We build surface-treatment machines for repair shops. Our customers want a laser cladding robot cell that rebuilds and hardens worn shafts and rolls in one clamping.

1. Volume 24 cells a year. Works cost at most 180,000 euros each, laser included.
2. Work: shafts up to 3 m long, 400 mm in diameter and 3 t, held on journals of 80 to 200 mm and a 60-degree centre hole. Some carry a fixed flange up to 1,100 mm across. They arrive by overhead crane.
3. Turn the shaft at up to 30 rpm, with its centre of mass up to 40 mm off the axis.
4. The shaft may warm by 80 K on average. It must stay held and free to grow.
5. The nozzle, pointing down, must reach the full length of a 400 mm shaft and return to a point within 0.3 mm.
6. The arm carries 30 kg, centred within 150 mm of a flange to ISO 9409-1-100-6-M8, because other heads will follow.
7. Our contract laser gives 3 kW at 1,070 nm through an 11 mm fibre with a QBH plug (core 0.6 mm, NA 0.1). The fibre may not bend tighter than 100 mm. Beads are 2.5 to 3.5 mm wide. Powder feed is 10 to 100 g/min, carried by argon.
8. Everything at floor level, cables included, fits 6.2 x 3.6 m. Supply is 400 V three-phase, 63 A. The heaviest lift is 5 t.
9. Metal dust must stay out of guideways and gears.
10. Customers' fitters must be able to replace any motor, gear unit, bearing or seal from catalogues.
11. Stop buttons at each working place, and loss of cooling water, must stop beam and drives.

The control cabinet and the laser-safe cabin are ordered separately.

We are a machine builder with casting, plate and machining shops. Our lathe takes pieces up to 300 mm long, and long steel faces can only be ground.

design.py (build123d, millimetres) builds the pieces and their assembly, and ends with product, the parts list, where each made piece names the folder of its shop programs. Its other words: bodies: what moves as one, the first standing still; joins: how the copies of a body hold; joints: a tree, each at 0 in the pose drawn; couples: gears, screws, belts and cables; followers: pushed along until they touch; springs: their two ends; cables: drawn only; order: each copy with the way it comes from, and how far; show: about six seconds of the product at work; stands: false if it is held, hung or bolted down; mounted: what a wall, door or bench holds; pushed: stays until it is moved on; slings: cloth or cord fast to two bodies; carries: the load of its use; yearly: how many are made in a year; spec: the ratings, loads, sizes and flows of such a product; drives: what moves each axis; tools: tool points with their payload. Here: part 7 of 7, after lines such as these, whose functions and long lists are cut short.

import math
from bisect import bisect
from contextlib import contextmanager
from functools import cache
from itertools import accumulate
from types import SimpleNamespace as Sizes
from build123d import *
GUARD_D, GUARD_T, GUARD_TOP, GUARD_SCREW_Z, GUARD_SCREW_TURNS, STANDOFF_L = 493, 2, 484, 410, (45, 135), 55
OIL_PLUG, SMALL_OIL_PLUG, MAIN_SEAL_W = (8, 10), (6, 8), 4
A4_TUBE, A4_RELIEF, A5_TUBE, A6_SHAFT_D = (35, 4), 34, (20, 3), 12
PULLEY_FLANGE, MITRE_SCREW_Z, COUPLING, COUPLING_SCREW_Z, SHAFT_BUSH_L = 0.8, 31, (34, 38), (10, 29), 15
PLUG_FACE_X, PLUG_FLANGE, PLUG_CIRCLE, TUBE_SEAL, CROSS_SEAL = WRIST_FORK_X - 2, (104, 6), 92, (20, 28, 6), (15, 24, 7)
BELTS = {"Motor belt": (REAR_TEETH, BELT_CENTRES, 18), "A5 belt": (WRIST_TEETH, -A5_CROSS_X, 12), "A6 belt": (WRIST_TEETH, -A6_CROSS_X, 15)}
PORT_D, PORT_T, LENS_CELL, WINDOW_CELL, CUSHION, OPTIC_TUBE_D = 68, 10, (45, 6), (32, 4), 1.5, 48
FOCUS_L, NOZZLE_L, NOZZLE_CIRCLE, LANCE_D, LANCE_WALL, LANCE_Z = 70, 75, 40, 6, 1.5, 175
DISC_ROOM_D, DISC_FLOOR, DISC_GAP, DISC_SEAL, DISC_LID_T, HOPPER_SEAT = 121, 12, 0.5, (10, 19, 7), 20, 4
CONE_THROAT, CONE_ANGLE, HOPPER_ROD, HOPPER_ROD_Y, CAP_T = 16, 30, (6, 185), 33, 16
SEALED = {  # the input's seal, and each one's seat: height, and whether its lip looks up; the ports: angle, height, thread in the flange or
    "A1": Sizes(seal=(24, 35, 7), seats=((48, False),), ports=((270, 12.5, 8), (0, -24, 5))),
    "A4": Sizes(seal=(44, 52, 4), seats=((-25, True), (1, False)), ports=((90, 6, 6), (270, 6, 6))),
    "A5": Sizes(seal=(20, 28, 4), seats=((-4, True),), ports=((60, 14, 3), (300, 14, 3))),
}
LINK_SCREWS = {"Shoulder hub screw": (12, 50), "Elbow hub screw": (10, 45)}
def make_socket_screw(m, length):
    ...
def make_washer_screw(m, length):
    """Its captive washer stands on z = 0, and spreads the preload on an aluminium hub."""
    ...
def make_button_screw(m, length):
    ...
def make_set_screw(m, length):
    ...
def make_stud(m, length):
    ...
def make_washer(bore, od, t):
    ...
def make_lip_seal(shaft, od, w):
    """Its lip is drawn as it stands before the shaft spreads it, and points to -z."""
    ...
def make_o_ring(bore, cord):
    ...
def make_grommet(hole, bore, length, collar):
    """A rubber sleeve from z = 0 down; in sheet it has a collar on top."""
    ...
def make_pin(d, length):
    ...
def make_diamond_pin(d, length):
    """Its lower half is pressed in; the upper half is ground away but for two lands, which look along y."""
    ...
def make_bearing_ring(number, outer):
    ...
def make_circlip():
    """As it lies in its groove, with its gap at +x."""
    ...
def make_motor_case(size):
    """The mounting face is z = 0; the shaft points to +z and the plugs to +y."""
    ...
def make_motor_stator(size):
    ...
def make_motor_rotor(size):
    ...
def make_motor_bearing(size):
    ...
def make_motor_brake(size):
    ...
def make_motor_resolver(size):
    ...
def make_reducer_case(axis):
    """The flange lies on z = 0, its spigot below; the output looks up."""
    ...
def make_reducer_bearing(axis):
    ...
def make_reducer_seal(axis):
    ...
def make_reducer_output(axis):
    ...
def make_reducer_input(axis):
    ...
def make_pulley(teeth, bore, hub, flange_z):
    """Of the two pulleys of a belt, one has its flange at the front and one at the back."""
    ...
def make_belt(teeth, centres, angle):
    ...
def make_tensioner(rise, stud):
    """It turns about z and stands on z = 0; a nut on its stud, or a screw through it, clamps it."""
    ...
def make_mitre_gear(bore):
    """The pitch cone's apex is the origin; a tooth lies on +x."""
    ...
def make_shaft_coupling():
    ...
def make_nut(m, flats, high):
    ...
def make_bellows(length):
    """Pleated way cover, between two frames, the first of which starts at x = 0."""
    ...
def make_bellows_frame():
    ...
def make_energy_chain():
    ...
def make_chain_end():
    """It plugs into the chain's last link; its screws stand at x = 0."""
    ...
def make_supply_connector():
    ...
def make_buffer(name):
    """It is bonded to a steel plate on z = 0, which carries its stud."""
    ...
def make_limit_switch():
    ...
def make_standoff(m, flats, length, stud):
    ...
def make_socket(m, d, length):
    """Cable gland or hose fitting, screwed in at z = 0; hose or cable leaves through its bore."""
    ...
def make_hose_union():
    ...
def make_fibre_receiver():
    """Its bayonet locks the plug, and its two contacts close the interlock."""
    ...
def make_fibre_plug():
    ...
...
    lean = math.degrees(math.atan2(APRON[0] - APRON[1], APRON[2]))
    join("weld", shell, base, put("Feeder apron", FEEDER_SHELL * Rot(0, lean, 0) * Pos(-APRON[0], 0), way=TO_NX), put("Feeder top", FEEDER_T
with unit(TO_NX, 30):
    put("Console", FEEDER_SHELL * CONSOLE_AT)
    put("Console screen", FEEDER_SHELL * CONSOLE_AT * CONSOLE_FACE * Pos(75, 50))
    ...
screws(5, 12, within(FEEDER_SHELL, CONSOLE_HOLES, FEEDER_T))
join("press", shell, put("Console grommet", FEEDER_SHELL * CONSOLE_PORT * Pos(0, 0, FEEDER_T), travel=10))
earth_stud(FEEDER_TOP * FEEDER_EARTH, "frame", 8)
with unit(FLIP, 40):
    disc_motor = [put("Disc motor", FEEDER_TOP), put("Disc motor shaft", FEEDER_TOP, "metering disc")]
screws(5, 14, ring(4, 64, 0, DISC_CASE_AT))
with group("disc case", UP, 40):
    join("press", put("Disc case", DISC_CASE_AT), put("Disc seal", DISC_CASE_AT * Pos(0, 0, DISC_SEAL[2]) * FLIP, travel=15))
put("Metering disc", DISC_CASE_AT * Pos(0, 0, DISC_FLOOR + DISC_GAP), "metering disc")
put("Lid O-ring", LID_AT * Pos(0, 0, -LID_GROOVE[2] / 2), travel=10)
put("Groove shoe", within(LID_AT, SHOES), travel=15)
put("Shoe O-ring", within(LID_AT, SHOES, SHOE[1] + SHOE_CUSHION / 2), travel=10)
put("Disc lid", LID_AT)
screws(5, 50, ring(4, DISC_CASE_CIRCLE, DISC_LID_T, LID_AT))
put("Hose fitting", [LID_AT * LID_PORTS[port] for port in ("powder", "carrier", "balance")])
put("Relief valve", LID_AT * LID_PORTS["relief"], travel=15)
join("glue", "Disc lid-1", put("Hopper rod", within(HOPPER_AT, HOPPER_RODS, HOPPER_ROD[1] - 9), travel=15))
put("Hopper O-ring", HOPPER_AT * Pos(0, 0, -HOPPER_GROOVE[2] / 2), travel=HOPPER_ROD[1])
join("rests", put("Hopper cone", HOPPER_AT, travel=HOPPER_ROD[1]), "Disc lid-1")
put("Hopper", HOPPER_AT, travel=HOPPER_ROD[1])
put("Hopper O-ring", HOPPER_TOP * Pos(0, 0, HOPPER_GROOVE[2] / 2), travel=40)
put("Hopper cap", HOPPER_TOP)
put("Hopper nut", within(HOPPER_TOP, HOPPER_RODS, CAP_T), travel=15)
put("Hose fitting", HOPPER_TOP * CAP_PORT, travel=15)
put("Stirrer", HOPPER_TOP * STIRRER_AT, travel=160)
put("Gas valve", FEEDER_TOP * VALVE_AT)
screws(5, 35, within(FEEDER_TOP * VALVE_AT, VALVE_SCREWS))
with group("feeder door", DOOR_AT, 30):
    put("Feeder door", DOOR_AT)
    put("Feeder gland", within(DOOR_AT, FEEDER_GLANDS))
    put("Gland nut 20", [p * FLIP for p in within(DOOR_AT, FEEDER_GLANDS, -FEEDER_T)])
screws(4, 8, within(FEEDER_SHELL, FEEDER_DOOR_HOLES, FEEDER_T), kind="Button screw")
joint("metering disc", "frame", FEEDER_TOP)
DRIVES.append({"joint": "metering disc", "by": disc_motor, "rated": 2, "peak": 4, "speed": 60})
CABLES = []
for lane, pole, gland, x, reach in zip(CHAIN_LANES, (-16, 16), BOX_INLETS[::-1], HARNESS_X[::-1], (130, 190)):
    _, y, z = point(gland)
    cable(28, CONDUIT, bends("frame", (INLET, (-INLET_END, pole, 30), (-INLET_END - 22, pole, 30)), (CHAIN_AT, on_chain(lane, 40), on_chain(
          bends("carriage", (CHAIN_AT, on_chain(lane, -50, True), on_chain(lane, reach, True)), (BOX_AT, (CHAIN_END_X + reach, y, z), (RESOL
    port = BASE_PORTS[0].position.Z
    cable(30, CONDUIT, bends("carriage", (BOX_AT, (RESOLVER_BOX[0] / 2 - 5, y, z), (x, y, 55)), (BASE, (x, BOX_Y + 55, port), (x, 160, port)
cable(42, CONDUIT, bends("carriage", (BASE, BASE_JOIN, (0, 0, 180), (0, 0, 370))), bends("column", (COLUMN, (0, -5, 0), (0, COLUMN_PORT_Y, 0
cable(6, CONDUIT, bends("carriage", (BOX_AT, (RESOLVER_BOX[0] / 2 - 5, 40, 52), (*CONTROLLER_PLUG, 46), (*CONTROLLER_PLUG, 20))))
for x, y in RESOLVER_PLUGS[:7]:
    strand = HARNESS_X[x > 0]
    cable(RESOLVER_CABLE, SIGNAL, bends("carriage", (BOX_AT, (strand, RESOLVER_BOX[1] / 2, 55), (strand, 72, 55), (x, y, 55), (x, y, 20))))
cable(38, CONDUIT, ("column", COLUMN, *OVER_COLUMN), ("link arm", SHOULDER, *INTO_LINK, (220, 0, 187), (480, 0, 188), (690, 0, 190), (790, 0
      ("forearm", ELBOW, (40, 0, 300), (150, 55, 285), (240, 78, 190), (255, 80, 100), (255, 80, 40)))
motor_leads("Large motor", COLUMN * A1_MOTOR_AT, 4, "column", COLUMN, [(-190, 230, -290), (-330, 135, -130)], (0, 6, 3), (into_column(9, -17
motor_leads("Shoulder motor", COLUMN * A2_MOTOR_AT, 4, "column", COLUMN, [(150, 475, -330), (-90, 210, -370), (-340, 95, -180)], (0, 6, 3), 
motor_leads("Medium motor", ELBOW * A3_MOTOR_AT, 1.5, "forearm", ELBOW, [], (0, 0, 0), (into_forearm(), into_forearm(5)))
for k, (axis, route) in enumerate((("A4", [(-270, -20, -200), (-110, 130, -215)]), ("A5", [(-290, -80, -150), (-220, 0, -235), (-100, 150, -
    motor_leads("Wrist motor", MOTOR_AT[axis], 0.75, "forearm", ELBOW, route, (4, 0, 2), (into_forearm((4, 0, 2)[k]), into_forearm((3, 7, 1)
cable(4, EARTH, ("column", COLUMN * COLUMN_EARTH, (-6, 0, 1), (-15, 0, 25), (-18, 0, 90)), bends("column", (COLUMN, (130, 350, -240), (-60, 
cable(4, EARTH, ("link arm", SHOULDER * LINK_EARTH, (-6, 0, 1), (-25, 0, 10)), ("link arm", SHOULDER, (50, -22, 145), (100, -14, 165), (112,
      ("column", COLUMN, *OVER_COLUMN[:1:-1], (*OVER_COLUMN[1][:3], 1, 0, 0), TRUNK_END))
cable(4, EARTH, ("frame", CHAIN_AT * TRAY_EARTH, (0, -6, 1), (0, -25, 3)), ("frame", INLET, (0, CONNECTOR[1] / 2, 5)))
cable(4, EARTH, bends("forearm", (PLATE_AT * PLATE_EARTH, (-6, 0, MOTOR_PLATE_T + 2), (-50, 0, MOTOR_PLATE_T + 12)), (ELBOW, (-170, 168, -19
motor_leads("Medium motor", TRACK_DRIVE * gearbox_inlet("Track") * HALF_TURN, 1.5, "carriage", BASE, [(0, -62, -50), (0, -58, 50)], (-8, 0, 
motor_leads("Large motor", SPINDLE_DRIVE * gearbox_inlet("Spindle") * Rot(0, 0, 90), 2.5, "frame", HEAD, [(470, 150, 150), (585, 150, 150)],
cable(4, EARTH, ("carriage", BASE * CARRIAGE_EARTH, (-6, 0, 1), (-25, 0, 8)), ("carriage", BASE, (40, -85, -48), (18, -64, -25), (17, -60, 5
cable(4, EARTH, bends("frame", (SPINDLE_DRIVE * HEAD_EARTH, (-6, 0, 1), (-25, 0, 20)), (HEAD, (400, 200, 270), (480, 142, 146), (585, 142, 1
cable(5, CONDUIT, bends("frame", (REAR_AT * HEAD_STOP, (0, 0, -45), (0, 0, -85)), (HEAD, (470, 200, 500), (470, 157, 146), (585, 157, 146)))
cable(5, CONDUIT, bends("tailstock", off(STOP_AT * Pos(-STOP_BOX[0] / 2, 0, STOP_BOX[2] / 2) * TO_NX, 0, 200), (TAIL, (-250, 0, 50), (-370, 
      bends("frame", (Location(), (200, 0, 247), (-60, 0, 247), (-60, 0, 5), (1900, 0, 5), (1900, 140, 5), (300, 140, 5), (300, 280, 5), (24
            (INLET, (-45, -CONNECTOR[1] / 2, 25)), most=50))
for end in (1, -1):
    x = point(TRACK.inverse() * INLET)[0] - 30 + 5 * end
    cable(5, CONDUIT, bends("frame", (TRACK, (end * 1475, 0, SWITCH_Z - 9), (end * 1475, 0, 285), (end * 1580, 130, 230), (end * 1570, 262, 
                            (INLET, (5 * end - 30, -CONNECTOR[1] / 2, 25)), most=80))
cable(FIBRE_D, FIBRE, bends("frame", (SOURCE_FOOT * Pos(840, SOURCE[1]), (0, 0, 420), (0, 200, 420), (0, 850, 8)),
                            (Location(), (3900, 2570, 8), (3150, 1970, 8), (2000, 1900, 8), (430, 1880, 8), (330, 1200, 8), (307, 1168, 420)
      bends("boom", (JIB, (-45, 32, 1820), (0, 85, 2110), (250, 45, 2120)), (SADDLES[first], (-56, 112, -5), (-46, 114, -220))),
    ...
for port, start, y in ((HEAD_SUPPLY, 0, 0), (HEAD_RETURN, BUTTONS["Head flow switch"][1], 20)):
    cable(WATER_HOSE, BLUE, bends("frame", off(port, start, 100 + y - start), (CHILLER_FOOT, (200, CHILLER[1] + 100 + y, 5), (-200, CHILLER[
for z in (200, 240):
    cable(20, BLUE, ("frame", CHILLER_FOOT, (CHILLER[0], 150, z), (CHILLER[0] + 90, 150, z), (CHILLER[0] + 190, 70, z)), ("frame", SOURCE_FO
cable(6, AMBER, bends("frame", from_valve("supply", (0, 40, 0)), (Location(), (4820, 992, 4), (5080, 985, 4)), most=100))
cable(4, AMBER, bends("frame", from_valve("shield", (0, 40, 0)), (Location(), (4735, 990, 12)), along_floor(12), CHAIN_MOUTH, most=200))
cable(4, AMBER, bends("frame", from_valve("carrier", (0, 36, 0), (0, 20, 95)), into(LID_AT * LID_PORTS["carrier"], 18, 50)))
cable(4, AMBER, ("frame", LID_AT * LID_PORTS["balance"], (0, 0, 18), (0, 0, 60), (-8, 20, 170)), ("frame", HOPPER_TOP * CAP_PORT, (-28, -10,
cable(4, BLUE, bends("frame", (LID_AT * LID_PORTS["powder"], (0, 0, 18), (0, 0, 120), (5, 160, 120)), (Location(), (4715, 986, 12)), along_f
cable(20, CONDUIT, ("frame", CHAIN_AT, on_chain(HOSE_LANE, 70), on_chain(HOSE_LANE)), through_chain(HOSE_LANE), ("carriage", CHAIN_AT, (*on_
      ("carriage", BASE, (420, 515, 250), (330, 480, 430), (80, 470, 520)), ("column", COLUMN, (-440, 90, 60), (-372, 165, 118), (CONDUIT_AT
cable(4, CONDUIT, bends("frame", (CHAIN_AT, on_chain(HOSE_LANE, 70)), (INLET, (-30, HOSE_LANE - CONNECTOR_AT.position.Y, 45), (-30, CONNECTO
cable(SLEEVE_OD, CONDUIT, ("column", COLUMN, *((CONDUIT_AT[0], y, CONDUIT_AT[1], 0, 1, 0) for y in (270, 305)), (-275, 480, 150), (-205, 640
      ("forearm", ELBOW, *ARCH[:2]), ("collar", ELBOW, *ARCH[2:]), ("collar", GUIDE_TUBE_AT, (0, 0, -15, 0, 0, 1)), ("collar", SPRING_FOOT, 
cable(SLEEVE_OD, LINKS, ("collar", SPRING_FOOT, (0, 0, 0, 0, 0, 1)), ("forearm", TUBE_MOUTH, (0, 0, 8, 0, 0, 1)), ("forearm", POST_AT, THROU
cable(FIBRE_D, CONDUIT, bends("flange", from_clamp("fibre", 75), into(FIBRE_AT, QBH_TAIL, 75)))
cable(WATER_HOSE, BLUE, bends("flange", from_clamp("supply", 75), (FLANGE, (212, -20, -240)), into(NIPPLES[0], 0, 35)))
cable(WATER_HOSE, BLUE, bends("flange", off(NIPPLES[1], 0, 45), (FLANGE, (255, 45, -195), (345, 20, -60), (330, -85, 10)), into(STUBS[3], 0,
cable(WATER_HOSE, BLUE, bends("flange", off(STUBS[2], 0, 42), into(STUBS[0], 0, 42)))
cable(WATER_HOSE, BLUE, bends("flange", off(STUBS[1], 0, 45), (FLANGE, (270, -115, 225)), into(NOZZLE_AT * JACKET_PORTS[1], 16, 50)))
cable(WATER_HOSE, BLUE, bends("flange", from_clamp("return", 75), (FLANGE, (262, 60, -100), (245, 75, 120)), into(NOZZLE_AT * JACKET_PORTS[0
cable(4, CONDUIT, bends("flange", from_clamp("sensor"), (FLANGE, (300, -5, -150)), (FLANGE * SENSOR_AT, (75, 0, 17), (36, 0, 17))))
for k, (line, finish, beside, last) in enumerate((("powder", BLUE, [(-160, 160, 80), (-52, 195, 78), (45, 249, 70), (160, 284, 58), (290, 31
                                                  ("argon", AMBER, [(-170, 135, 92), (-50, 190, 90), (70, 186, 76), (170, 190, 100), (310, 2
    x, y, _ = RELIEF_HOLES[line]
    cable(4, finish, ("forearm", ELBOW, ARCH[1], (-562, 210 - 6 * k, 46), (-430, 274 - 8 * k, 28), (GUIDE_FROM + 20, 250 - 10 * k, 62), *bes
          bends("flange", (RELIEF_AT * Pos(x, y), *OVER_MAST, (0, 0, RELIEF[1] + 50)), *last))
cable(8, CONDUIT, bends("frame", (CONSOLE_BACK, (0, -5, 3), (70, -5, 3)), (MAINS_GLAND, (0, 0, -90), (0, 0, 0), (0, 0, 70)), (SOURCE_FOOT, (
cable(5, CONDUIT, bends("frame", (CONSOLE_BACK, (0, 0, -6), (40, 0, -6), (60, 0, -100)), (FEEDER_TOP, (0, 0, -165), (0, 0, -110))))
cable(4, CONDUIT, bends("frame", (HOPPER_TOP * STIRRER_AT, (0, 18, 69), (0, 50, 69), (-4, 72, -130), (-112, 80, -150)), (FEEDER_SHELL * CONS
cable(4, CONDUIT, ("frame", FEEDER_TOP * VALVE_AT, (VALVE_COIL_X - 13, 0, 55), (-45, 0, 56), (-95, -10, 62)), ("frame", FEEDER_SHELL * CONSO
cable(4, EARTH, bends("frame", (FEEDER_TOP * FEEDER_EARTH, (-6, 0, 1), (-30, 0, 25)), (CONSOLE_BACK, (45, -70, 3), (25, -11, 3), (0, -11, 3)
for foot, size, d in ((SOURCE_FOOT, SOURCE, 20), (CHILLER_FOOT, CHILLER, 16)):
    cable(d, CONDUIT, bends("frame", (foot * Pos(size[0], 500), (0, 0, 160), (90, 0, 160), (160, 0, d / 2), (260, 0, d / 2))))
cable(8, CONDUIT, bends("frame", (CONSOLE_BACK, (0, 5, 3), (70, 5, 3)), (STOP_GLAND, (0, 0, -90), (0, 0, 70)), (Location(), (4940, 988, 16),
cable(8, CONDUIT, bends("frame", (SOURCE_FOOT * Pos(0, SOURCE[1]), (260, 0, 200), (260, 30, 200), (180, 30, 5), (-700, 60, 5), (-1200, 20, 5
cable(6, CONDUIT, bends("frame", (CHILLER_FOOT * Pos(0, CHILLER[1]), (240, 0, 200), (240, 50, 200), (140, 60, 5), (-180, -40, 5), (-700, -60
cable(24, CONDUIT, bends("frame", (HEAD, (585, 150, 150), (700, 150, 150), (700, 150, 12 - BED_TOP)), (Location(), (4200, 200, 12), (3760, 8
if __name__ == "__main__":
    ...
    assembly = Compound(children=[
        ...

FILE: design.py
        *[place * make_track_end() for place in PLACES["Track end"]],  # Track end
        *[place * make_buffer("Buffer") for place in PLACES["Buffer"]],  # Buffer
        *[place * make_buffer_post() for place in PLACES["Buffer post"]],  # Buffer post
        *[place * make_switch_post() for place in PLACES["Switch post"]],  # Switch post
        *[place * make_limit_switch() for place in PLACES["Limit switch"]],  # Limit switch

        *[place * make_bellows(BELLOWS_L["Right bellows"]) for place in PLACES["Right bellows"]],  # Right bellows
        *[place * make_bellows_frame() for place in PLACES["Bellows frame"]],  # Bellows frame
        *[place * make_bellows(BELLOWS_L["Left bellows"]) for place in PLACES["Left bellows"]],  # Left bellows
        *[place * make_base() for place in PLACES["Base"]],  # Base
        *[place * make_reducer_case("A1") for place in PLACES["A1 reducer case"]],  # A1 reducer case
        *[place * make_reducer_bearing("A1") for place in PLACES["A1 reducer bearing"]],  # A1 reducer bearing
        *[place * make_reducer_seal("A1") for place in PLACES["A1 reducer seal"]],  # A1 reducer seal
        *[place * make_lip_seal(*SEALED["A1"].seal) for place in PLACES["A1 reducer input seal"]],  # A1 reducer input seal
        *[place * make_reducer_input("A1") for place in PLACES["A1 reducer input"]],  # A1 reducer input
        *[place * make_reducer_output("A1") for place in PLACES["A1 reducer output"]],  # A1 reducer output
        *[place * make_column() for place in PLACES["Column"]],  # Column
        *[place * make_a1_stop() for place in PLACES["A1 stop"]],  # A1 stop
        *[place * make_buffer("A1 buffer") for place in PLACES["A1 buffer"]],  # A1 buffer
        *[place * make_a1_dog() for place in PLACES["A1 dog"]],  # A1 dog
        *[place * make_dog_cap() for place in PLACES["Dog cap"]],  # Dog cap
        *[place * make_a3_stop() for place in PLACES["A3 stop"]],  # A3 stop
        *[place * make_buffer("A2 buffer") for place in PLACES["A2 buffer"]],  # A2 buffer
        *[place * make_buffer("A3 buffer") for place in PLACES["A3 buffer"]],  # A3 buffer
        *[place * make_standoff(6, 10, STANDOFF_L, 8) for place in PLACES["Guard standoff"]],  # Guard standoff
        *[place * make_base_guard() for place in PLACES["Base guard"]],  # Base guard
        *[place * make_guard_strap() for place in PLACES["Guard strap"]],  # Guard strap
        *[place * make_resolver_box() for place in PLACES["Resolver box"]],  # Resolver box
        *[place * make_resolver_board() for place in PLACES["Resolver board"]],  # Resolver board
        *[place * make_socket(*SOCKETS["Harness gland"][:3]) for place in PLACES["Harness gland"]],  # Harness gland
        *[place * make_resolver_box_lid() for place in PLACES["Resolver box lid"]],  # Resolver box lid
        *[place * make_carriage_skirt() for place in PLACES["Carriage skirt"]],  # Carriage skirt
        *[place * make_chain_arm() for place in PLACES["Chain arm"]],  # Chain arm
        *[place * make_energy_chain() for place in PLACES["Energy chain"]],  # Energy chain
        *[place * make_chain_end() for place in PLACES["Chain end"]],  # Chain end
        *[place * make_supply_connector() for place in PLACES["Supply connector"]],  # Supply connector
        *[place * make_reducer_case("A2") for place in PLACES["A2 reducer case"]],  # A2 reducer case
        *[place * make_reducer_bearing("A2") for place in PLACES["A2 reducer bearing"]],  # A2 reducer bearing
        *[place * make_reducer_seal("A2") for place in PLACES["A2 reducer seal"]],  # A2 reducer seal
        *[place * make_reducer_input("A2") for place in PLACES["A2 reducer input"]],  # A2 reducer input
        *[place * make_reducer_output("A2") for place in PLACES["A2 reducer output"]],  # A2 reducer output
        *[place * make_motor_case("Shoulder motor") for place in PLACES["Shoulder motor case"]],  # Shoulder motor case
        *[place * make_motor_stator("Shoulder motor") for place in PLACES["Shoulder motor stator"]],  # Shoulder motor stator
        *[place * make_motor_rotor("Shoulder motor") for place in PLACES["Shoulder motor rotor"]],  # Shoulder motor rotor
        *[place * make_motor_bearing("Shoulder motor") for place in PLACES["Shoulder motor bearing"]],  # Shoulder motor bearing
        *[place * make_motor_brake("Shoulder motor") for place in PLACES["Shoulder motor brake"]],  # Shoulder motor brake
        *[place * make_motor_resolver("Shoulder motor") for place in PLACES["Shoulder motor resolver"]],  # Shoulder motor resolver
        *[place * make_column_bracket() for place in PLACES["Column bracket"]],  # Column bracket
        *[place * make_link_arm() for place in PLACES["Link arm"]],  # Link arm
        *[place * make_washer_screw(*LINK_SCREWS["Shoulder hub screw"]) for place in PLACES["Shoulder hub screw"]],  # Shoulder hub screw
        *[place * make_link_bracket() for place in PLACES["Link bracket"]],  # Link bracket
        *[place * make_grommet(*GROMMETS["Column grommet"]) for place in PLACES["Column grommet"]],  # Column grommet
        *[place * make_grommet(*GROMMETS["Conduit grommet"]) for place in PLACES["Conduit grommet"]],  # Conduit grommet
        *[place * make_forearm() for place in PLACES["Forearm"]],  # Forearm
        *[place * make_grommet(*GROMMETS["Forearm grommet"]) for place in PLACES["Forearm grommet"]],  # Forearm grommet
        *[place * make_grommet(*GROMMETS["Belt port plug"]) for place in PLACES["Belt port plug"]],  # Belt port plug
        *[place * make_reducer_case("A3") for place in PLACES["A3 reducer case"]],  # A3 reducer case
        *[place * make_reducer_bearing("A3") for place in PLACES["A3 reducer bearing"]],  # A3 reducer bearing
        *[place * make_reducer_seal("A3") for place in PLACES["A3 reducer seal"]],  # A3 reducer seal
        *[place * make_reducer_input("A3") for place in PLACES["A3 reducer input"]],  # A3 reducer input
        *[place * make_reducer_output("A3") for place in PLACES["A3 reducer output"]],  # A3 reducer output
        *[place * make_reducer_case("A4") for place in PLACES["A4 reducer case"]],  # A4 reducer case
        *[place * make_reducer_bearing("A4") for place in PLACES["A4 reducer bearing"]],  # A4 reducer bearing
        *[place * make_reducer_seal("A4") for place in PLACES["A4 reducer seal"]],  # A4 reducer seal
        *[place * make_lip_seal(*SEALED["A4"].seal) for place in PLACES["A4 reducer input seal"]],  # A4 reducer input seal
        *[place * make_reducer_input("A4") for place in PLACES["A4 reducer input"]],  # A4 reducer input
        *[place * make_reducer_output("A4") for place in PLACES["A4 reducer output"]],  # A4 reducer output
        *[place * make_bearing_ring("6807", False) for place in PLACES["Bearing 6807 inner"]],  # Bearing 6807 inner
        *[place * make_bearing_ring("6807", True) for place in PLACES["Bearing 6807 outer"]],  # Bearing 6807 outer
        *[place * make_circlip() for place in PLACES["Bore circlip"]],  # Bore circlip
        *[place * make_a4_tube() for place in PLACES["A4 tube"]],  # A4 tube
        *[place * make_pulley(*PULLEYS["A4 tube pulley"]) for place in PLACES["A4 tube pulley"]],  # A4 tube pulley
        *[place * make_washer_screw(*LINK_SCREWS["Elbow hub screw"]) for place in PLACES["Elbow hub screw"]],  # Elbow hub screw
        *[place * make_wrist_housing() for place in PLACES["Wrist housing"]],  # Wrist housing
        *[place * make_bearing_ring("6804", False) for place in PLACES["Bearing 6804 inner"]],  # Bearing 6804 inner
        *[place * make_bearing_ring("6804", True) for place in PLACES["Bearing 6804 outer"]],  # Bearing 6804 outer
        *[place * make_bearing_ring("6803", False) for place in PLACES["Bearing 6803 inner"]],  # Bearing 6803 inner
        *[place * make_bearing_ring("6803", True) for place in PLACES["Bearing 6803 outer"]],  # Bearing 6803 outer
        *[place * make_bearing_ring("6000", False) for place in PLACES["Bearing 6000 inner"]],  # Bearing 6000 inner
        *[place * make_bearing_ring("6000", True) for place in PLACES["Bearing 6000 outer"]],  # Bearing 6000 outer
        *[place * make_belt(*BELTS["Motor belt"]) for place in PLACES["Motor belt"]],  # Motor belt
        *[place * make_a5_tube() for place in PLACES["A5 tube"]],  # A5 tube
        *[place * make_washer(A6_SHAFT_D + 0.05, A5_TUBE[0] - 2 * A5_TUBE[1] + 0.05, SHAFT_BUSH_L) for place in PLACES["Shaft bush"]],  # Shaft bush
        *[place * make_set_screw(*OIL_PLUG) for place in PLACES["Oil plug"]],  # Oil plug
        *[place * make_set_screw(*SMALL_OIL_PLUG) for place in PLACES["Small oil plug"]],  # Small oil plug
        *[place * make_lip_seal(*CROSS_SEAL) for place in PLACES["Cross seal"]],  # Cross seal
        *[place * make_lip_seal(*TUBE_SEAL) for place in PLACES["Tube seal"]],  # Tube seal
        *[place * make_nut(8, 13, 6.8) for place in PLACES["Tensioner nut"]],  # Tensioner nut
        *[place * make_mitre_gear(A5_TUBE[0]) for place in PLACES["Tube mitre gear"]],  # Tube mitre gear
        *[place * make_pulley(*PULLEYS["A5 tube pulley"]) for place in PLACES["A5 tube pulley"]],  # A5 tube pulley
        *[place * make_motor_plate() for place in PLACES["Motor plate"]],  # Motor plate
        *[place * make_motor_case("Wrist motor") for place in PLACES["Wrist motor case"]],  # Wrist motor case
        *[place * make_motor_stator("Wrist motor") for place in PLACES["Wrist motor stator"]],  # Wrist motor stator

        *[place * make_motor_rotor("Wrist motor") for place in PLACES["Wrist motor rotor"]],  # Wrist motor rotor
        *[place * make_motor_bearing("Wrist motor") for place in PLACES["Wrist motor bearing"]],  # Wrist motor bearing
        *[place * make_motor_brake("Wrist motor") for place in PLACES["Wrist motor brake"]],  # Wrist motor brake
        *[place * make_motor_resolver("Wrist motor") for place in PLACES["Wrist motor resolver"]],  # Wrist motor resolver
        *[place * make_pulley(*PULLEYS["A4 motor pulley"]) for place in PLACES["A4 motor pulley"]],  # A4 motor pulley
        *[place * make_pulley(*PULLEYS["A5 motor pulley"]) for place in PLACES["A5 motor pulley"]],  # A5 motor pulley
        *[place * make_a6_shaft() for place in PLACES["A6 shaft"]],  # A6 shaft
        *[place * make_shaft_coupling() for place in PLACES["Shaft coupling"]],  # Shaft coupling
        *[place * make_motor_spacer() for place in PLACES["Motor spacer"]],  # Motor spacer
        *[place * make_mitre_gear(A6_SHAFT_D) for place in PLACES["Mitre gear"]],  # Mitre gear
        *[place * make_wrist_plug() for place in PLACES["Wrist plug"]],  # Wrist plug
        *[place * make_bearing_ring("6001", False) for place in PLACES["Bearing 6001 inner"]],  # Bearing 6001 inner
        *[place * make_bearing_ring("6001", True) for place in PLACES["Bearing 6001 outer"]],  # Bearing 6001 outer
        *[place * make_bevel_cartridge() for place in PLACES["Bevel cartridge"]],  # Bevel cartridge
        *[place * make_cross_shaft() for place in PLACES["Cross shaft"]],  # Cross shaft
        *[place * make_pulley(*PULLEYS["Cross pulley"]) for place in PLACES["Cross pulley"]],  # Cross pulley
        *[place * make_swing_frame() for place in PLACES["Swing frame"]],  # Swing frame
        *[place * make_reducer_case("A5") for place in PLACES["A5 reducer case"]],  # A5 reducer case
        *[place * make_reducer_bearing("A5") for place in PLACES["A5 reducer bearing"]],  # A5 reducer bearing
        *[place * make_reducer_seal("A5") for place in PLACES["A5 reducer seal"]],  # A5 reducer seal
        *[place * make_lip_seal(*SEALED["A5"].seal) for place in PLACES["A5 reducer input seal"]],  # A5 reducer input seal
        *[place * make_reducer_input("A5") for place in PLACES["A5 reducer input"]],  # A5 reducer input
        *[place * make_reducer_output("A5") for place in PLACES["A5 reducer output"]],  # A5 reducer output
        *[place * make_trunnion() for place in PLACES["Trunnion"]],  # Trunnion
        *[place * make_bearing_ring("6813", False) for place in PLACES["Bearing 6813 inner"]],  # Bearing 6813 inner
        *[place * make_bearing_ring("6813", True) for place in PLACES["Bearing 6813 outer"]],  # Bearing 6813 outer
        *[place * make_belt(*BELTS["A5 belt"]) for place in PLACES["A5 belt"]],  # A5 belt
        *[place * make_tensioner(*TENSIONERS["Wrist tensioner"]) for place in PLACES["Wrist tensioner"]],  # Wrist tensioner
        *[place * make_tensioner(*TENSIONERS["A5 tensioner"]) for place in PLACES["A5 tensioner"]],  # A5 tensioner
        *[place * make_tensioner(*TENSIONERS["A4 tensioner"]) for place in PLACES["A4 tensioner"]],  # A4 tensioner
        *[place * make_pulley(*PULLEYS["Wrist pulley"]) for place in PLACES["Wrist pulley"]],  # Wrist pulley
        *[place * make_wrist_cover() for place in PLACES["Wrist cover"]],  # Wrist cover
        *[place * make_belt(*BELTS["A6 belt"]) for place in PLACES["A6 belt"]],  # A6 belt
        *[place * make_reducer_case("A6") for place in PLACES["A6 reducer case"]],  # A6 reducer case
        *[place * make_reducer_bearing("A6") for place in PLACES["A6 reducer bearing"]],  # A6 reducer bearing
        *[place * make_reducer_seal("A6") for place in PLACES["A6 reducer seal"]],  # A6 reducer seal
        *[place * make_reducer_input("A6") for place in PLACES["A6 reducer input"]],  # A6 reducer input
        *[place * make_reducer_output("A6") for place in PLACES["A6 reducer output"]],  # A6 reducer output
        *[place * make_tool_flange() for place in PLACES["Tool flange"]],  # Tool flange
        *[place * make_guide_bar() for place in PLACES["Guide bar"]],  # Guide bar
        *[place * make_guide_clamp() for place in PLACES["Guide clamp"]],  # Guide clamp
        *[place * make_guide_tube() for place in PLACES["Guide tube"]],  # Guide tube
        *[place * make_clamp_knob() for place in PLACES["Clamp knob"]],  # Clamp knob
        *[place * make_tube_guard() for place in PLACES["Tube guard"]],  # Tube guard
        *[place * make_hose_post() for place in PLACES["Hose post"]],  # Hose post
        *[place * make_eye_guard() for place in PLACES["Eye guard"]],  # Eye guard
        *[place * make_strain_relief() for place in PLACES["Strain relief"]],  # Strain relief
        *[place * make_line_clamp() for place in PLACES["Line clamp"]],  # Line clamp
        *[place * make_mast_cap() for place in PLACES["Mast cap"]],  # Mast cap
        *[place * make_sleeve_collar() for place in PLACES["Sleeve collar"]],  # Sleeve collar
        *[place * make_return_spring() for place in PLACES["Return spring"]],  # Return spring
        *[place * make_spring_seat() for place in PLACES["Spring seat"]],  # Spring seat
        *[place * make_pin(*PINS["Flange pin"]) for place in PLACES["Flange pin"]],  # Flange pin
        *[place * make_pin(*PINS["Mirror pin"]) for place in PLACES["Mirror pin"]],  # Mirror pin
        *[place * make_pin(*PINS["Hub pin"]) for place in PLACES["Hub pin"]],  # Hub pin
        *[place * make_pin(*PINS["Foot pin"]) for place in PLACES["Foot pin"]],  # Foot pin
        *[place * make_diamond_pin(*PINS["Hub pin"]) for place in PLACES["Hub diamond pin"]],  # Hub diamond pin
        *[place * make_diamond_pin(*PINS["Foot pin"]) for place in PLACES["Foot diamond pin"]],  # Foot diamond pin
        *[place * make_pin(*PINS["Rack pin"]) for place in PLACES["Rack pin"]],  # Rack pin
        *[place * make_pin(*PINS["Datum pin"]) for place in PLACES["Datum pin"]],  # Datum pin
        *[place * make_mirror_block() for place in PLACES["Mirror block"]],  # Mirror block
        *[place * make_mirror() for place in PLACES["Mirror"]],  # Mirror
        *[place * make_collimator_tube() for place in PLACES["Collimator tube"]],  # Collimator tube
        *[place * make_o_ring(*O_RINGS["Lens O-ring"]) for place in PLACES["Lens O-ring"]],  # Lens O-ring
        *[place * make_pin(LENS_CELL[0] - 0.06, LENS_CELL[1]) for place in PLACES["Collimating lens"]],  # Collimating lens
        *[place * make_focus_tube() for place in PLACES["Focus tube"]],  # Focus tube
        *[place * make_pin(LENS_CELL[0] - 0.06, LENS_CELL[1]) for place in PLACES["Focusing lens"]],  # Focusing lens
        *[place * make_o_ring(*O_RINGS["Window O-ring"]) for place in PLACES["Window O-ring"]],  # Window O-ring
        *[place * make_pin(WINDOW_CELL[0] - 0.06, WINDOW_CELL[1]) for place in PLACES["Cover glass"]],  # Cover glass
        *[place * make_nozzle() for place in PLACES["Nozzle"]],  # Nozzle
        *[place * make_nozzle_jacket() for place in PLACES["Nozzle jacket"]],  # Nozzle jacket
        *[place * make_socket(*SOCKETS["Gas fitting"][:3]) for place in PLACES["Gas fitting"]],  # Gas fitting
        *[place * make_socket(*SOCKETS["Water fitting"][:3]) for place in PLACES["Water fitting"]],  # Water fitting
        *[place * make_socket(*SOCKETS["Hose fitting"][:3]) for place in PLACES["Hose fitting"]],  # Hose fitting
        *[place * make_mirror_sensor() for place in PLACES["Mirror sensor"]],  # Mirror sensor
        *[place * make_head_mast() for place in PLACES["Head mast"]],  # Head mast
        *[place * make_head_bracket() for place in PLACES["Head bracket"]],  # Head bracket
        *[place * make_lance_holder() for place in PLACES["Lance holder"]],  # Lance holder
        *[place * make_powder_lance() for place in PLACES["Powder lance"]],  # Powder lance
        *[place * make_nut(LANCE_D, *TIP_NUT) for place in PLACES["Tip nut"]],  # Tip nut
        *[place * make_lance_tip() for place in PLACES["Lance tip"]],  # Lance tip
        *[place * make_hose_union() for place in PLACES["Hose union"]],  # Hose union
        *[place * make_fibre_receiver() for place in PLACES["Fibre receiver"]],  # Fibre receiver
        *[place * make_fibre_plug() for place in PLACES["Fibre plug"]],  # Fibre plug
        *[place * make_jib_foot() for place in PLACES["Jib foot"]],  # Jib foot
        *[place * make_jib_post() for place in PLACES["Jib post"]],  # Jib post
        *[place * make_jib_pivot() for place in PLACES["Jib pivot"]],  # Jib pivot

        *[place * make_jib_sleeve() for place in PLACES["Jib sleeve"]],  # Jib sleeve
        *[place * make_jib_boom() for place in PLACES["Jib boom"]],  # Jib boom
        *[place * make_boom_stop() for place in PLACES["Boom stop"]],  # Boom stop
        *[place * make_boom_gusset() for place in PLACES["Boom gusset"]],  # Boom gusset
        *[place * make_buffer("Trolley buffer") for place in PLACES["Trolley buffer"]],  # Trolley buffer
        *[place * make_jib_bush() for place in PLACES["Jib bush"]],  # Jib bush
        *[place * make_washer(13, 76, 6) for place in PLACES["Pivot washer"]],  # Pivot washer
        *[place * make_festoon_rail() for place in PLACES["Festoon rail"]],  # Festoon rail
        *[place * make_trolley() for place in PLACES["Trolley"]],  # Trolley
        *[place * make_saddle() for place in PLACES["Saddle"]],  # Saddle
        *[place * make_source_case() for place in PLACES["Source case"]],  # Source case
        *[place * make_panel(*PANELS["Source door"]) for place in PLACES["Source door"]],  # Source door
        *[place * make_panel(*PANELS["Source fascia"]) for place in PLACES["Source fascia"]],  # Source fascia
        *[place * make_panel(*PANELS["Door latch"]) for place in PLACES["Door latch"]],  # Door latch
        *[place * make_button(*BUTTONS["Stop button"]) for place in PLACES["Stop button"]],  # Stop button
        *[place * make_button(*BUTTONS["Source lamp"]) for place in PLACES["Source lamp"]],  # Source lamp
        *[place * make_panel(*PANELS["Source handle"]) for place in PLACES["Source handle"]],  # Source handle
        *[place * make_eye_bolt() for place in PLACES["Eye bolt"]],  # Eye bolt
        *[place * make_chiller_frame() for place in PLACES["Chiller frame"]],  # Chiller frame
        *[place * make_panel(*PANELS["Chiller upper door"]) for place in PLACES["Chiller upper door"]],  # Chiller upper door
        *[place * make_panel(*PANELS["Chiller lower door"]) for place in PLACES["Chiller lower door"]],  # Chiller lower door
        *[place * make_panel(*PANELS["Chiller display"]) for place in PLACES["Chiller display"]],  # Chiller display
        *[place * make_panel(*PANELS["Console plate"]) for place in PLACES["Console plate"]],  # Console plate
        *[place * make_panel(*PANELS["Chiller hinge"]) for place in PLACES["Chiller hinge"]],  # Chiller hinge
        *[place * make_panel(*PANELS["Chiller plate"]) for place in PLACES["Chiller plate"]],  # Chiller plate
        *[place * make_button(*BUTTONS["Chiller switch"]) for place in PLACES["Chiller switch"]],  # Chiller switch
        *[place * make_button(*BUTTONS["Chiller latch"]) for place in PLACES["Chiller latch"]],  # Chiller latch
        *[place * make_chiller_side() for place in PLACES["Chiller side"]],  # Chiller side
        *[place * make_fan_guard() for place in PLACES["Fan guard"]],  # Fan guard
        *[place * make_feeder_base() for place in PLACES["Feeder base"]],  # Feeder base
        *[place * make_feeder_shell() for place in PLACES["Feeder shell"]],  # Feeder shell
        *[place * make_feeder_apron() for place in PLACES["Feeder apron"]],  # Feeder apron
        *[place * make_feeder_top() for place in PLACES["Feeder top"]],  # Feeder top
        *[place * make_console() for place in PLACES["Console"]],  # Console
        *[place * make_panel(*PANELS["Console screen"]) for place in PLACES["Console screen"]],  # Console screen
        *[place * make_panel(*PANELS["Console rail"]) for place in PLACES["Console rail"]],  # Console rail
        *[place * make_button(*BUTTONS["Console stop"]) for place in PLACES["Console stop"]],  # Console stop
        *[place * make_button(*BUTTONS["Head flow switch"]) for place in PLACES["Head flow switch"]],  # Head flow switch
        *[place * make_button(*BUTTONS["Console knob"]) for place in PLACES["Console knob"]],  # Console knob
        *[place * make_grommet(*GROMMETS["Console grommet"]) for place in PLACES["Console grommet"]],  # Console grommet
        *[place * make_gear_motor() for place in PLACES["Disc motor"]],  # Disc motor
        *[place * make_gear_motor_shaft() for place in PLACES["Disc motor shaft"]],  # Disc motor shaft
        *[place * make_disc_case() for place in PLACES["Disc case"]],  # Disc case
        *[place * make_lip_seal(*DISC_SEAL) for place in PLACES["Disc seal"]],  # Disc seal
        *[place * make_metering_disc() for place in PLACES["Metering disc"]],  # Metering disc
        *[place * make_o_ring(*O_RINGS["Lid O-ring"]) for place in PLACES["Lid O-ring"]],  # Lid O-ring
        *[place * make_groove_shoe() for place in PLACES["Groove shoe"]],  # Groove shoe
        *[place * make_o_ring(*O_RINGS["Shoe O-ring"]) for place in PLACES["Shoe O-ring"]],  # Shoe O-ring
        *[place * make_disc_lid() for place in PLACES["Disc lid"]],  # Disc lid
        *[place * make_relief_valve() for place in PLACES["Relief valve"]],  # Relief valve
        *[place * make_stud(*HOPPER_ROD) for place in PLACES["Hopper rod"]],  # Hopper rod
        *[place * make_o_ring(*O_RINGS["Hopper O-ring"]) for place in PLACES["Hopper O-ring"]],  # Hopper O-ring
        *[place * make_hopper_cone() for place in PLACES["Hopper cone"]],  # Hopper cone
        *[place * make_hopper() for place in PLACES["Hopper"]],  # Hopper
        *[place * make_hopper_cap() for place in PLACES["Hopper cap"]],  # Hopper cap
        *[place * make_nut(6, 10, 8) for place in PLACES["Hopper nut"]],  # Hopper nut
        *[place * make_stirrer() for place in PLACES["Stirrer"]],  # Stirrer
        *[place * make_gas_valve() for place in PLACES["Gas valve"]],  # Gas valve
        *[place * make_feeder_door() for place in PLACES["Feeder door"]],  # Feeder door
        *[place * make_socket(*SOCKETS["Feeder gland"][:3]) for place in PLACES["Feeder gland"]],  # Feeder gland
        *[place * make_nut(20, GLAND_NUTS[20], 5) for place in PLACES["Gland nut 20"]],  # Gland nut 20
        *[place * make_button_screw(4, 6) for place in PLACES["Button screw M4x6"]],  # Button screw M4x6
        *[place * make_button_screw(4, 8) for place in PLACES["Button screw M4x8"]],  # Button screw M4x8
        *[place * make_button_screw(5, 10) for place in PLACES["Button screw M5x10"]],  # Button screw M5x10
        *[place * make_button_screw(6, 8) for place in PLACES["Button screw M6x8"]],  # Button screw M6x8
        *[place * make_button_screw(6, 12) for place in PLACES["Button screw M6x12"]],  # Button screw M6x12
        *[place * make_button_screw(8, 10) for place in PLACES["Button screw M8x10"]],  # Button screw M8x10
        *[place * make_socket_screw(3, 8) for place in PLACES["Screw M3x8"]],  # Screw M3x8
        *[place * make_socket_screw(3, 12) for place in PLACES["Screw M3x12"]],  # Screw M3x12
        *[place * make_socket_screw(3, 35) for place in PLACES["Screw M3x35"]],  # Screw M3x35
        *[place * make_socket_screw(4, 16) for place in PLACES["Screw M4x16"]],  # Screw M4x16
        *[place * make_socket_screw(4, 35) for place in PLACES["Screw M4x35"]],  # Screw M4x35
        *[place * make_socket_screw(5, 12) for place in PLACES["Screw M5x12"]],  # Screw M5x12
        *[place * make_socket_screw(5, 14) for place in PLACES["Screw M5x14"]],  # Screw M5x14
        *[place * make_socket_screw(5, 16) for place in PLACES["Screw M5x16"]],  # Screw M5x16
        *[place * make_socket_screw(5, 25) for place in PLACES["Screw M5x25"]],  # Screw M5x25
        *[place * make_socket_screw(5, 35) for place in PLACES["Screw M5x35"]],  # Screw M5x35
        *[place * make_socket_screw(5, 50) for place in PLACES["Screw M5x50"]],  # Screw M5x50
        *[place * make_socket_screw(6, 8) for place in PLACES["Screw M6x8"]],  # Screw M6x8
        *[place * make_socket_screw(6, 10) for place in PLACES["Screw M6x10"]],  # Screw M6x10
        *[place * make_socket_screw(6, 12) for place in PLACES["Screw M6x12"]],  # Screw M6x12
        *[place * make_socket_screw(6, 16) for place in PLACES["Screw M6x16"]],  # Screw M6x16
        *[place * make_socket_screw(6, 20) for place in PLACES["Screw M6x20"]],  # Screw M6x20
        *[place * make_socket_screw(6, 25) for place in PLACES["Screw M6x25"]],  # Screw M6x25
        *[place * make_socket_screw(6, 35) for place in PLACES["Screw M6x35"]],  # Screw M6x35
        *[place * make_socket_screw(6, 40) for place in PLACES["Screw M6x40"]],  # Screw M6x40
        *[place * make_socket_screw(6, 45) for place in PLACES["Screw M6x45"]],  # Screw M6x45
        *[place * make_socket_screw(6, 80) for place in PLACES["Screw M6x80"]],  # Screw M6x80
        *[place * make_socket_screw(8, 16) for place in PLACES["Screw M8x16"]],  # Screw M8x16
        *[place * make_socket_screw(8, 20) for place in PLACES["Screw M8x20"]],  # Screw M8x20
        *[place * make_socket_screw(8, 25) for place in PLACES["Screw M8x25"]],  # Screw M8x25
        *[place * make_socket_screw(8, 30) for place in PLACES["Screw M8x30"]],  # Screw M8x30
        *[place * make_socket_screw(8, 35) for place in PLACES["Screw M8x35"]],  # Screw M8x35
        *[place * make_socket_screw(8, 40) for place in PLACES["Screw M8x40"]],  # Screw M8x40
        *[place * make_socket_screw(8, 45) for place in PLACES["Screw M8x45"]],  # Screw M8x45
        *[place * make_socket_screw(8, 50) for place in PLACES["Screw M8x50"]],  # Screw M8x50
        *[place * make_socket_screw(10, 35) for place in PLACES["Screw M10x35"]],  # Screw M10x35
        *[place * make_socket_screw(10, 40) for place in PLACES["Screw M10x40"]],  # Screw M10x40
        *[place * make_socket_screw(10, 45) for place in PLACES["Screw M10x45"]],  # Screw M10x45
        *[place * make_socket_screw(12, 25) for place in PLACES["Screw M12x25"]],  # Screw M12x25
        *[place * make_socket_screw(12, 30) for place in PLACES["Screw M12x30"]],  # Screw M12x30
        *[place * make_socket_screw(12, 35) for place in PLACES["Screw M12x35"]],  # Screw M12x35
        *[place * make_socket_screw(12, 40) for place in PLACES["Screw M12x40"]],  # Screw M12x40
        *[place * make_socket_screw(12, 45) for place in PLACES["Screw M12x45"]],  # Screw M12x45
        *[place * make_socket_screw(12, 50) for place in PLACES["Screw M12x50"]],  # Screw M12x50
        *[place * make_socket_screw(12, 55) for place in PLACES["Screw M12x55"]],  # Screw M12x55

        *[place * make_socket_screw(12, 120) for place in PLACES["Screw M12x120"]],  # Screw M12x120
        *[place * make_socket_screw(12, 140) for place in PLACES["Screw M12x140"]],  # Screw M12x140
        *[place * make_socket_screw(16, 90) for place in PLACES["Screw M16x90"]],  # Screw M16x90
        *[place * make_socket_screw(16, 130) for place in PLACES["Screw M16x130"]],  # Screw M16x130
        *[place * make_socket_screw(20, 55) for place in PLACES["Screw M20x55"]],  # Screw M20x55
        *[place * make_socket_screw(20, 65) for place in PLACES["Screw M20x65"]],  # Screw M20x65
        *[place * make_set_screw(4, 6) for place in PLACES["Set screw M4x6"]],  # Set screw M4x6
        *[place * make_set_screw(4, 8) for place in PLACES["Set screw M4x8"]],  # Set screw M4x8
        *[place * make_set_screw(5, 8) for place in PLACES["Set screw M5x8"]],  # Set screw M5x8
        *[place * make_set_screw(8, 12) for place in PLACES["Set screw M8x12"]],  # Set screw M8x12
        *[place * make_set_screw(8, 25) for place in PLACES["Set screw M8x25"]],  # Set screw M8x25
        *[place * make_set_screw(16, 50) for place in PLACES["Set screw M16x50"]],  # Set screw M16x50
        *[place * make_set_screw(20, 30) for place in PLACES["Set screw M20x30"]],  # Set screw M20x30
    ])

product = {
    "name": "Laser cladding robot cell",
    "yearly": 24,
    "pieces": PIECES,
    "bodies": BODIES,
    "joins": JOINS,
    "joints": JOINTS,
    "couples": COUPLES,
    "followers": [{"joint": "dog", "between": ["A1 dog-1", "A1 buffer-1", "A1 buffer-2"], "pushed": True}],
    "springs": [{"copy": "Return spring-1", "from": ["collar", point(SPRING_FOOT)], "to": ["forearm", point(TUBE_MOUTH)]}],
    "drives": DRIVES,
    "tools": [{"on": "Tool flange-1", "at": point(FLANGE), "payload_kg": 30}],
    "carries": [{"on": ["Chuck body-1", "Live centre-1"], "newtons": 30000}],  # a shaft of 3 t between chuck and centre
    "slings": [[name, "frame", "carriage"] for name in ("Left bellows-1", "Right bellows-1", "Energy chain-1")],
    # Rails: 400 V three-phase, 63 A, from the mains to the laser source, the chiller and the control cabinet, which is left out; 230 V, fused at 2 A, from the source to the feeder's console;
    #   24 V, 20 A, from the cabinet's power unit; 12 V and 3.3 V, 0.5 A each, made on the resolver board; 24 V, 2 A, from the console for the feeder's motors and valve.
    # Protection: source, chiller and cabinet each have their own isolator, fuses and earth core.
    # Motors: each has its servo drive in the cabinet, and a screened orange cable of four cores, one of them earth. Bundled, a core bears 0.65 of its rating by EN 60204-1.
    #   A1 takes 12 A (30 A peak) and A2 13 A (33 A), each on 4 mm2, which bears 15 A; A3 and track 6 A (15 A) on 1.5 mm2, 8.5 A; A4 to A6 2 A (5 A) on 0.75 mm2, 5.5 A; the spindle 12 A (30 A) on 2.5 mm2, which lies alone, 16.5 A.
    # Earth: besides the motors' own, a green and yellow lead ends on a screw of its own on the chain tray of the track, the carriage, the column, the link arm, the motor plate, the headstock's drive plate and the feeder's top.
    # Brakes: 24 V, 1 A each, from the drive's brake output, on a pair in the same orange cable; they close without current.
    # Speed: the drives of A1, A2 and A3 have a monitored limit of half the speed listed, 70, 63 and 70 degrees a second, and a cut-off that acts before a buffer is met.
    # Resolvers: a green cable from each motor. Those of the arm and the track run in the harness to the resolver board, which has 24 V and RS-485 from the cabinet; the spindle's goes to its drive.
    #   The board excites them at their rating from its 12 V rail, and divides each sine and cosine down to the range of its 3.3 V converters.
    # The harness runs from the connector at the fixed end of the energy chain through the resolver box, the bore of A1 and the link arm to the forearm; the spindle's three cables and that of its stop button run from it to the headstock's gland.
    # Sensors: the two limit switches of the track (black cables to that connector) and the mirror sensor (black cable in the sleeve) are on 24 V inputs of the cabinet.
    # Stop: the buttons on the source, the console, the headstock and the tailstock, the contacts of the fibre's receiver and the chiller's two flow switches are in the cabinet's two-channel stop circuit, which opens the drives' contactor,
    #   drops the brakes, shuts off the laser and opens the feeder's safety relay. The head's flow switch lies in its return, and opens under 1.6 l/min. Source, chiller, console and tailstock each have a black cable to the connector.
    # The console's has 12 x 0.5 mm2: four cores for its button's two channels; two for the safety relay, whose contacts feed disc motor, stirrer and gas valve; powder on, gas on, feeder ready, feed rate, 0 V and earth.
    # The laser cabin round the cell, whose door switches are in the same circuit, belongs to the site
    # Feeder: disc motor, stirrer and gas valve each have a 24 V output of the console and a black cable. The disc motor's has 6 x 0.25 mm2, four of them for the encoder by which the console holds its speed. The chiller's fans are wired inside it.
    # Argon goes from the shop's line through the regulator and the valve to the nozzle, and into the sealed disc case, where it sweeps the groove out through the shoe and carries the powder to the lance.
    #   A hose gives the hopper the same pressure; if the lance clogs, that stays at the regulator's 1.5 bar, and the relief valve opens at 2.
    "cables": CABLES,
    "order": ORDER,
    "show": [
        {"move": {"track": -790, "A1": -14, "A2": 6, "A3": -22, "A4": 15, "A5": 10, "A6": 35, "retractor": 90}, "seconds": 1.4},
        {"move": {"A2": 2, "A3": -4, "A4": 0, "A5": 2, "A6": -25, "retractor": -30}, "seconds": 0.6},
        {"move": {"track": 490, "spindle": 540, "metering disc": 180}, "seconds": 2.8, "steady": True},
        {"move": {"track": 0, "A1": 0, "A2": 0, "A3": 0, "A5": 0, "A6": 0, "retractor": 0}, "seconds": 1.2},
    ],
    "stands": False,
    # Track, jib and feeder are anchored to the floor; the bed's mounts, the source and the chiller only stand on it
    "mounted": [f"{name}-{k + 1}" for name in ("Mount shoe", "Track foot", "Jib foot", "Source case", "Chiller frame", "Feeder base") for k in range(len(PLACES[name]))],
    "spec": {
        "grams": 7_000_000,
        "volts": 400,
        "watts": 28000,
        "mates": [["Tool flange-1", "PCD 100"]],
        "flows": [
            {"of": "water", "bar": 4, "in": point(NOZZLE_AT * JACKET_PORTS[0], z=12), "out": point(NOZZLE_AT * JACKET_PORTS[1], z=12), "bore": 3},
            {"of": "argon", "bar": 1.5, "in": point(LID_AT * LID_PORTS["carrier"], z=14), "out": point(LID_AT * LID_PORTS["powder"], z=14), "bore": 1.5},
            {"of": "argon", "bar": 0.2, "in": point(NOZZLE_AT * GAS_PORT, z=10), "out": point(NOZZLE_AT, z=NOZZLE_L - 4), "bore": 2.5},
        ],
    },
}
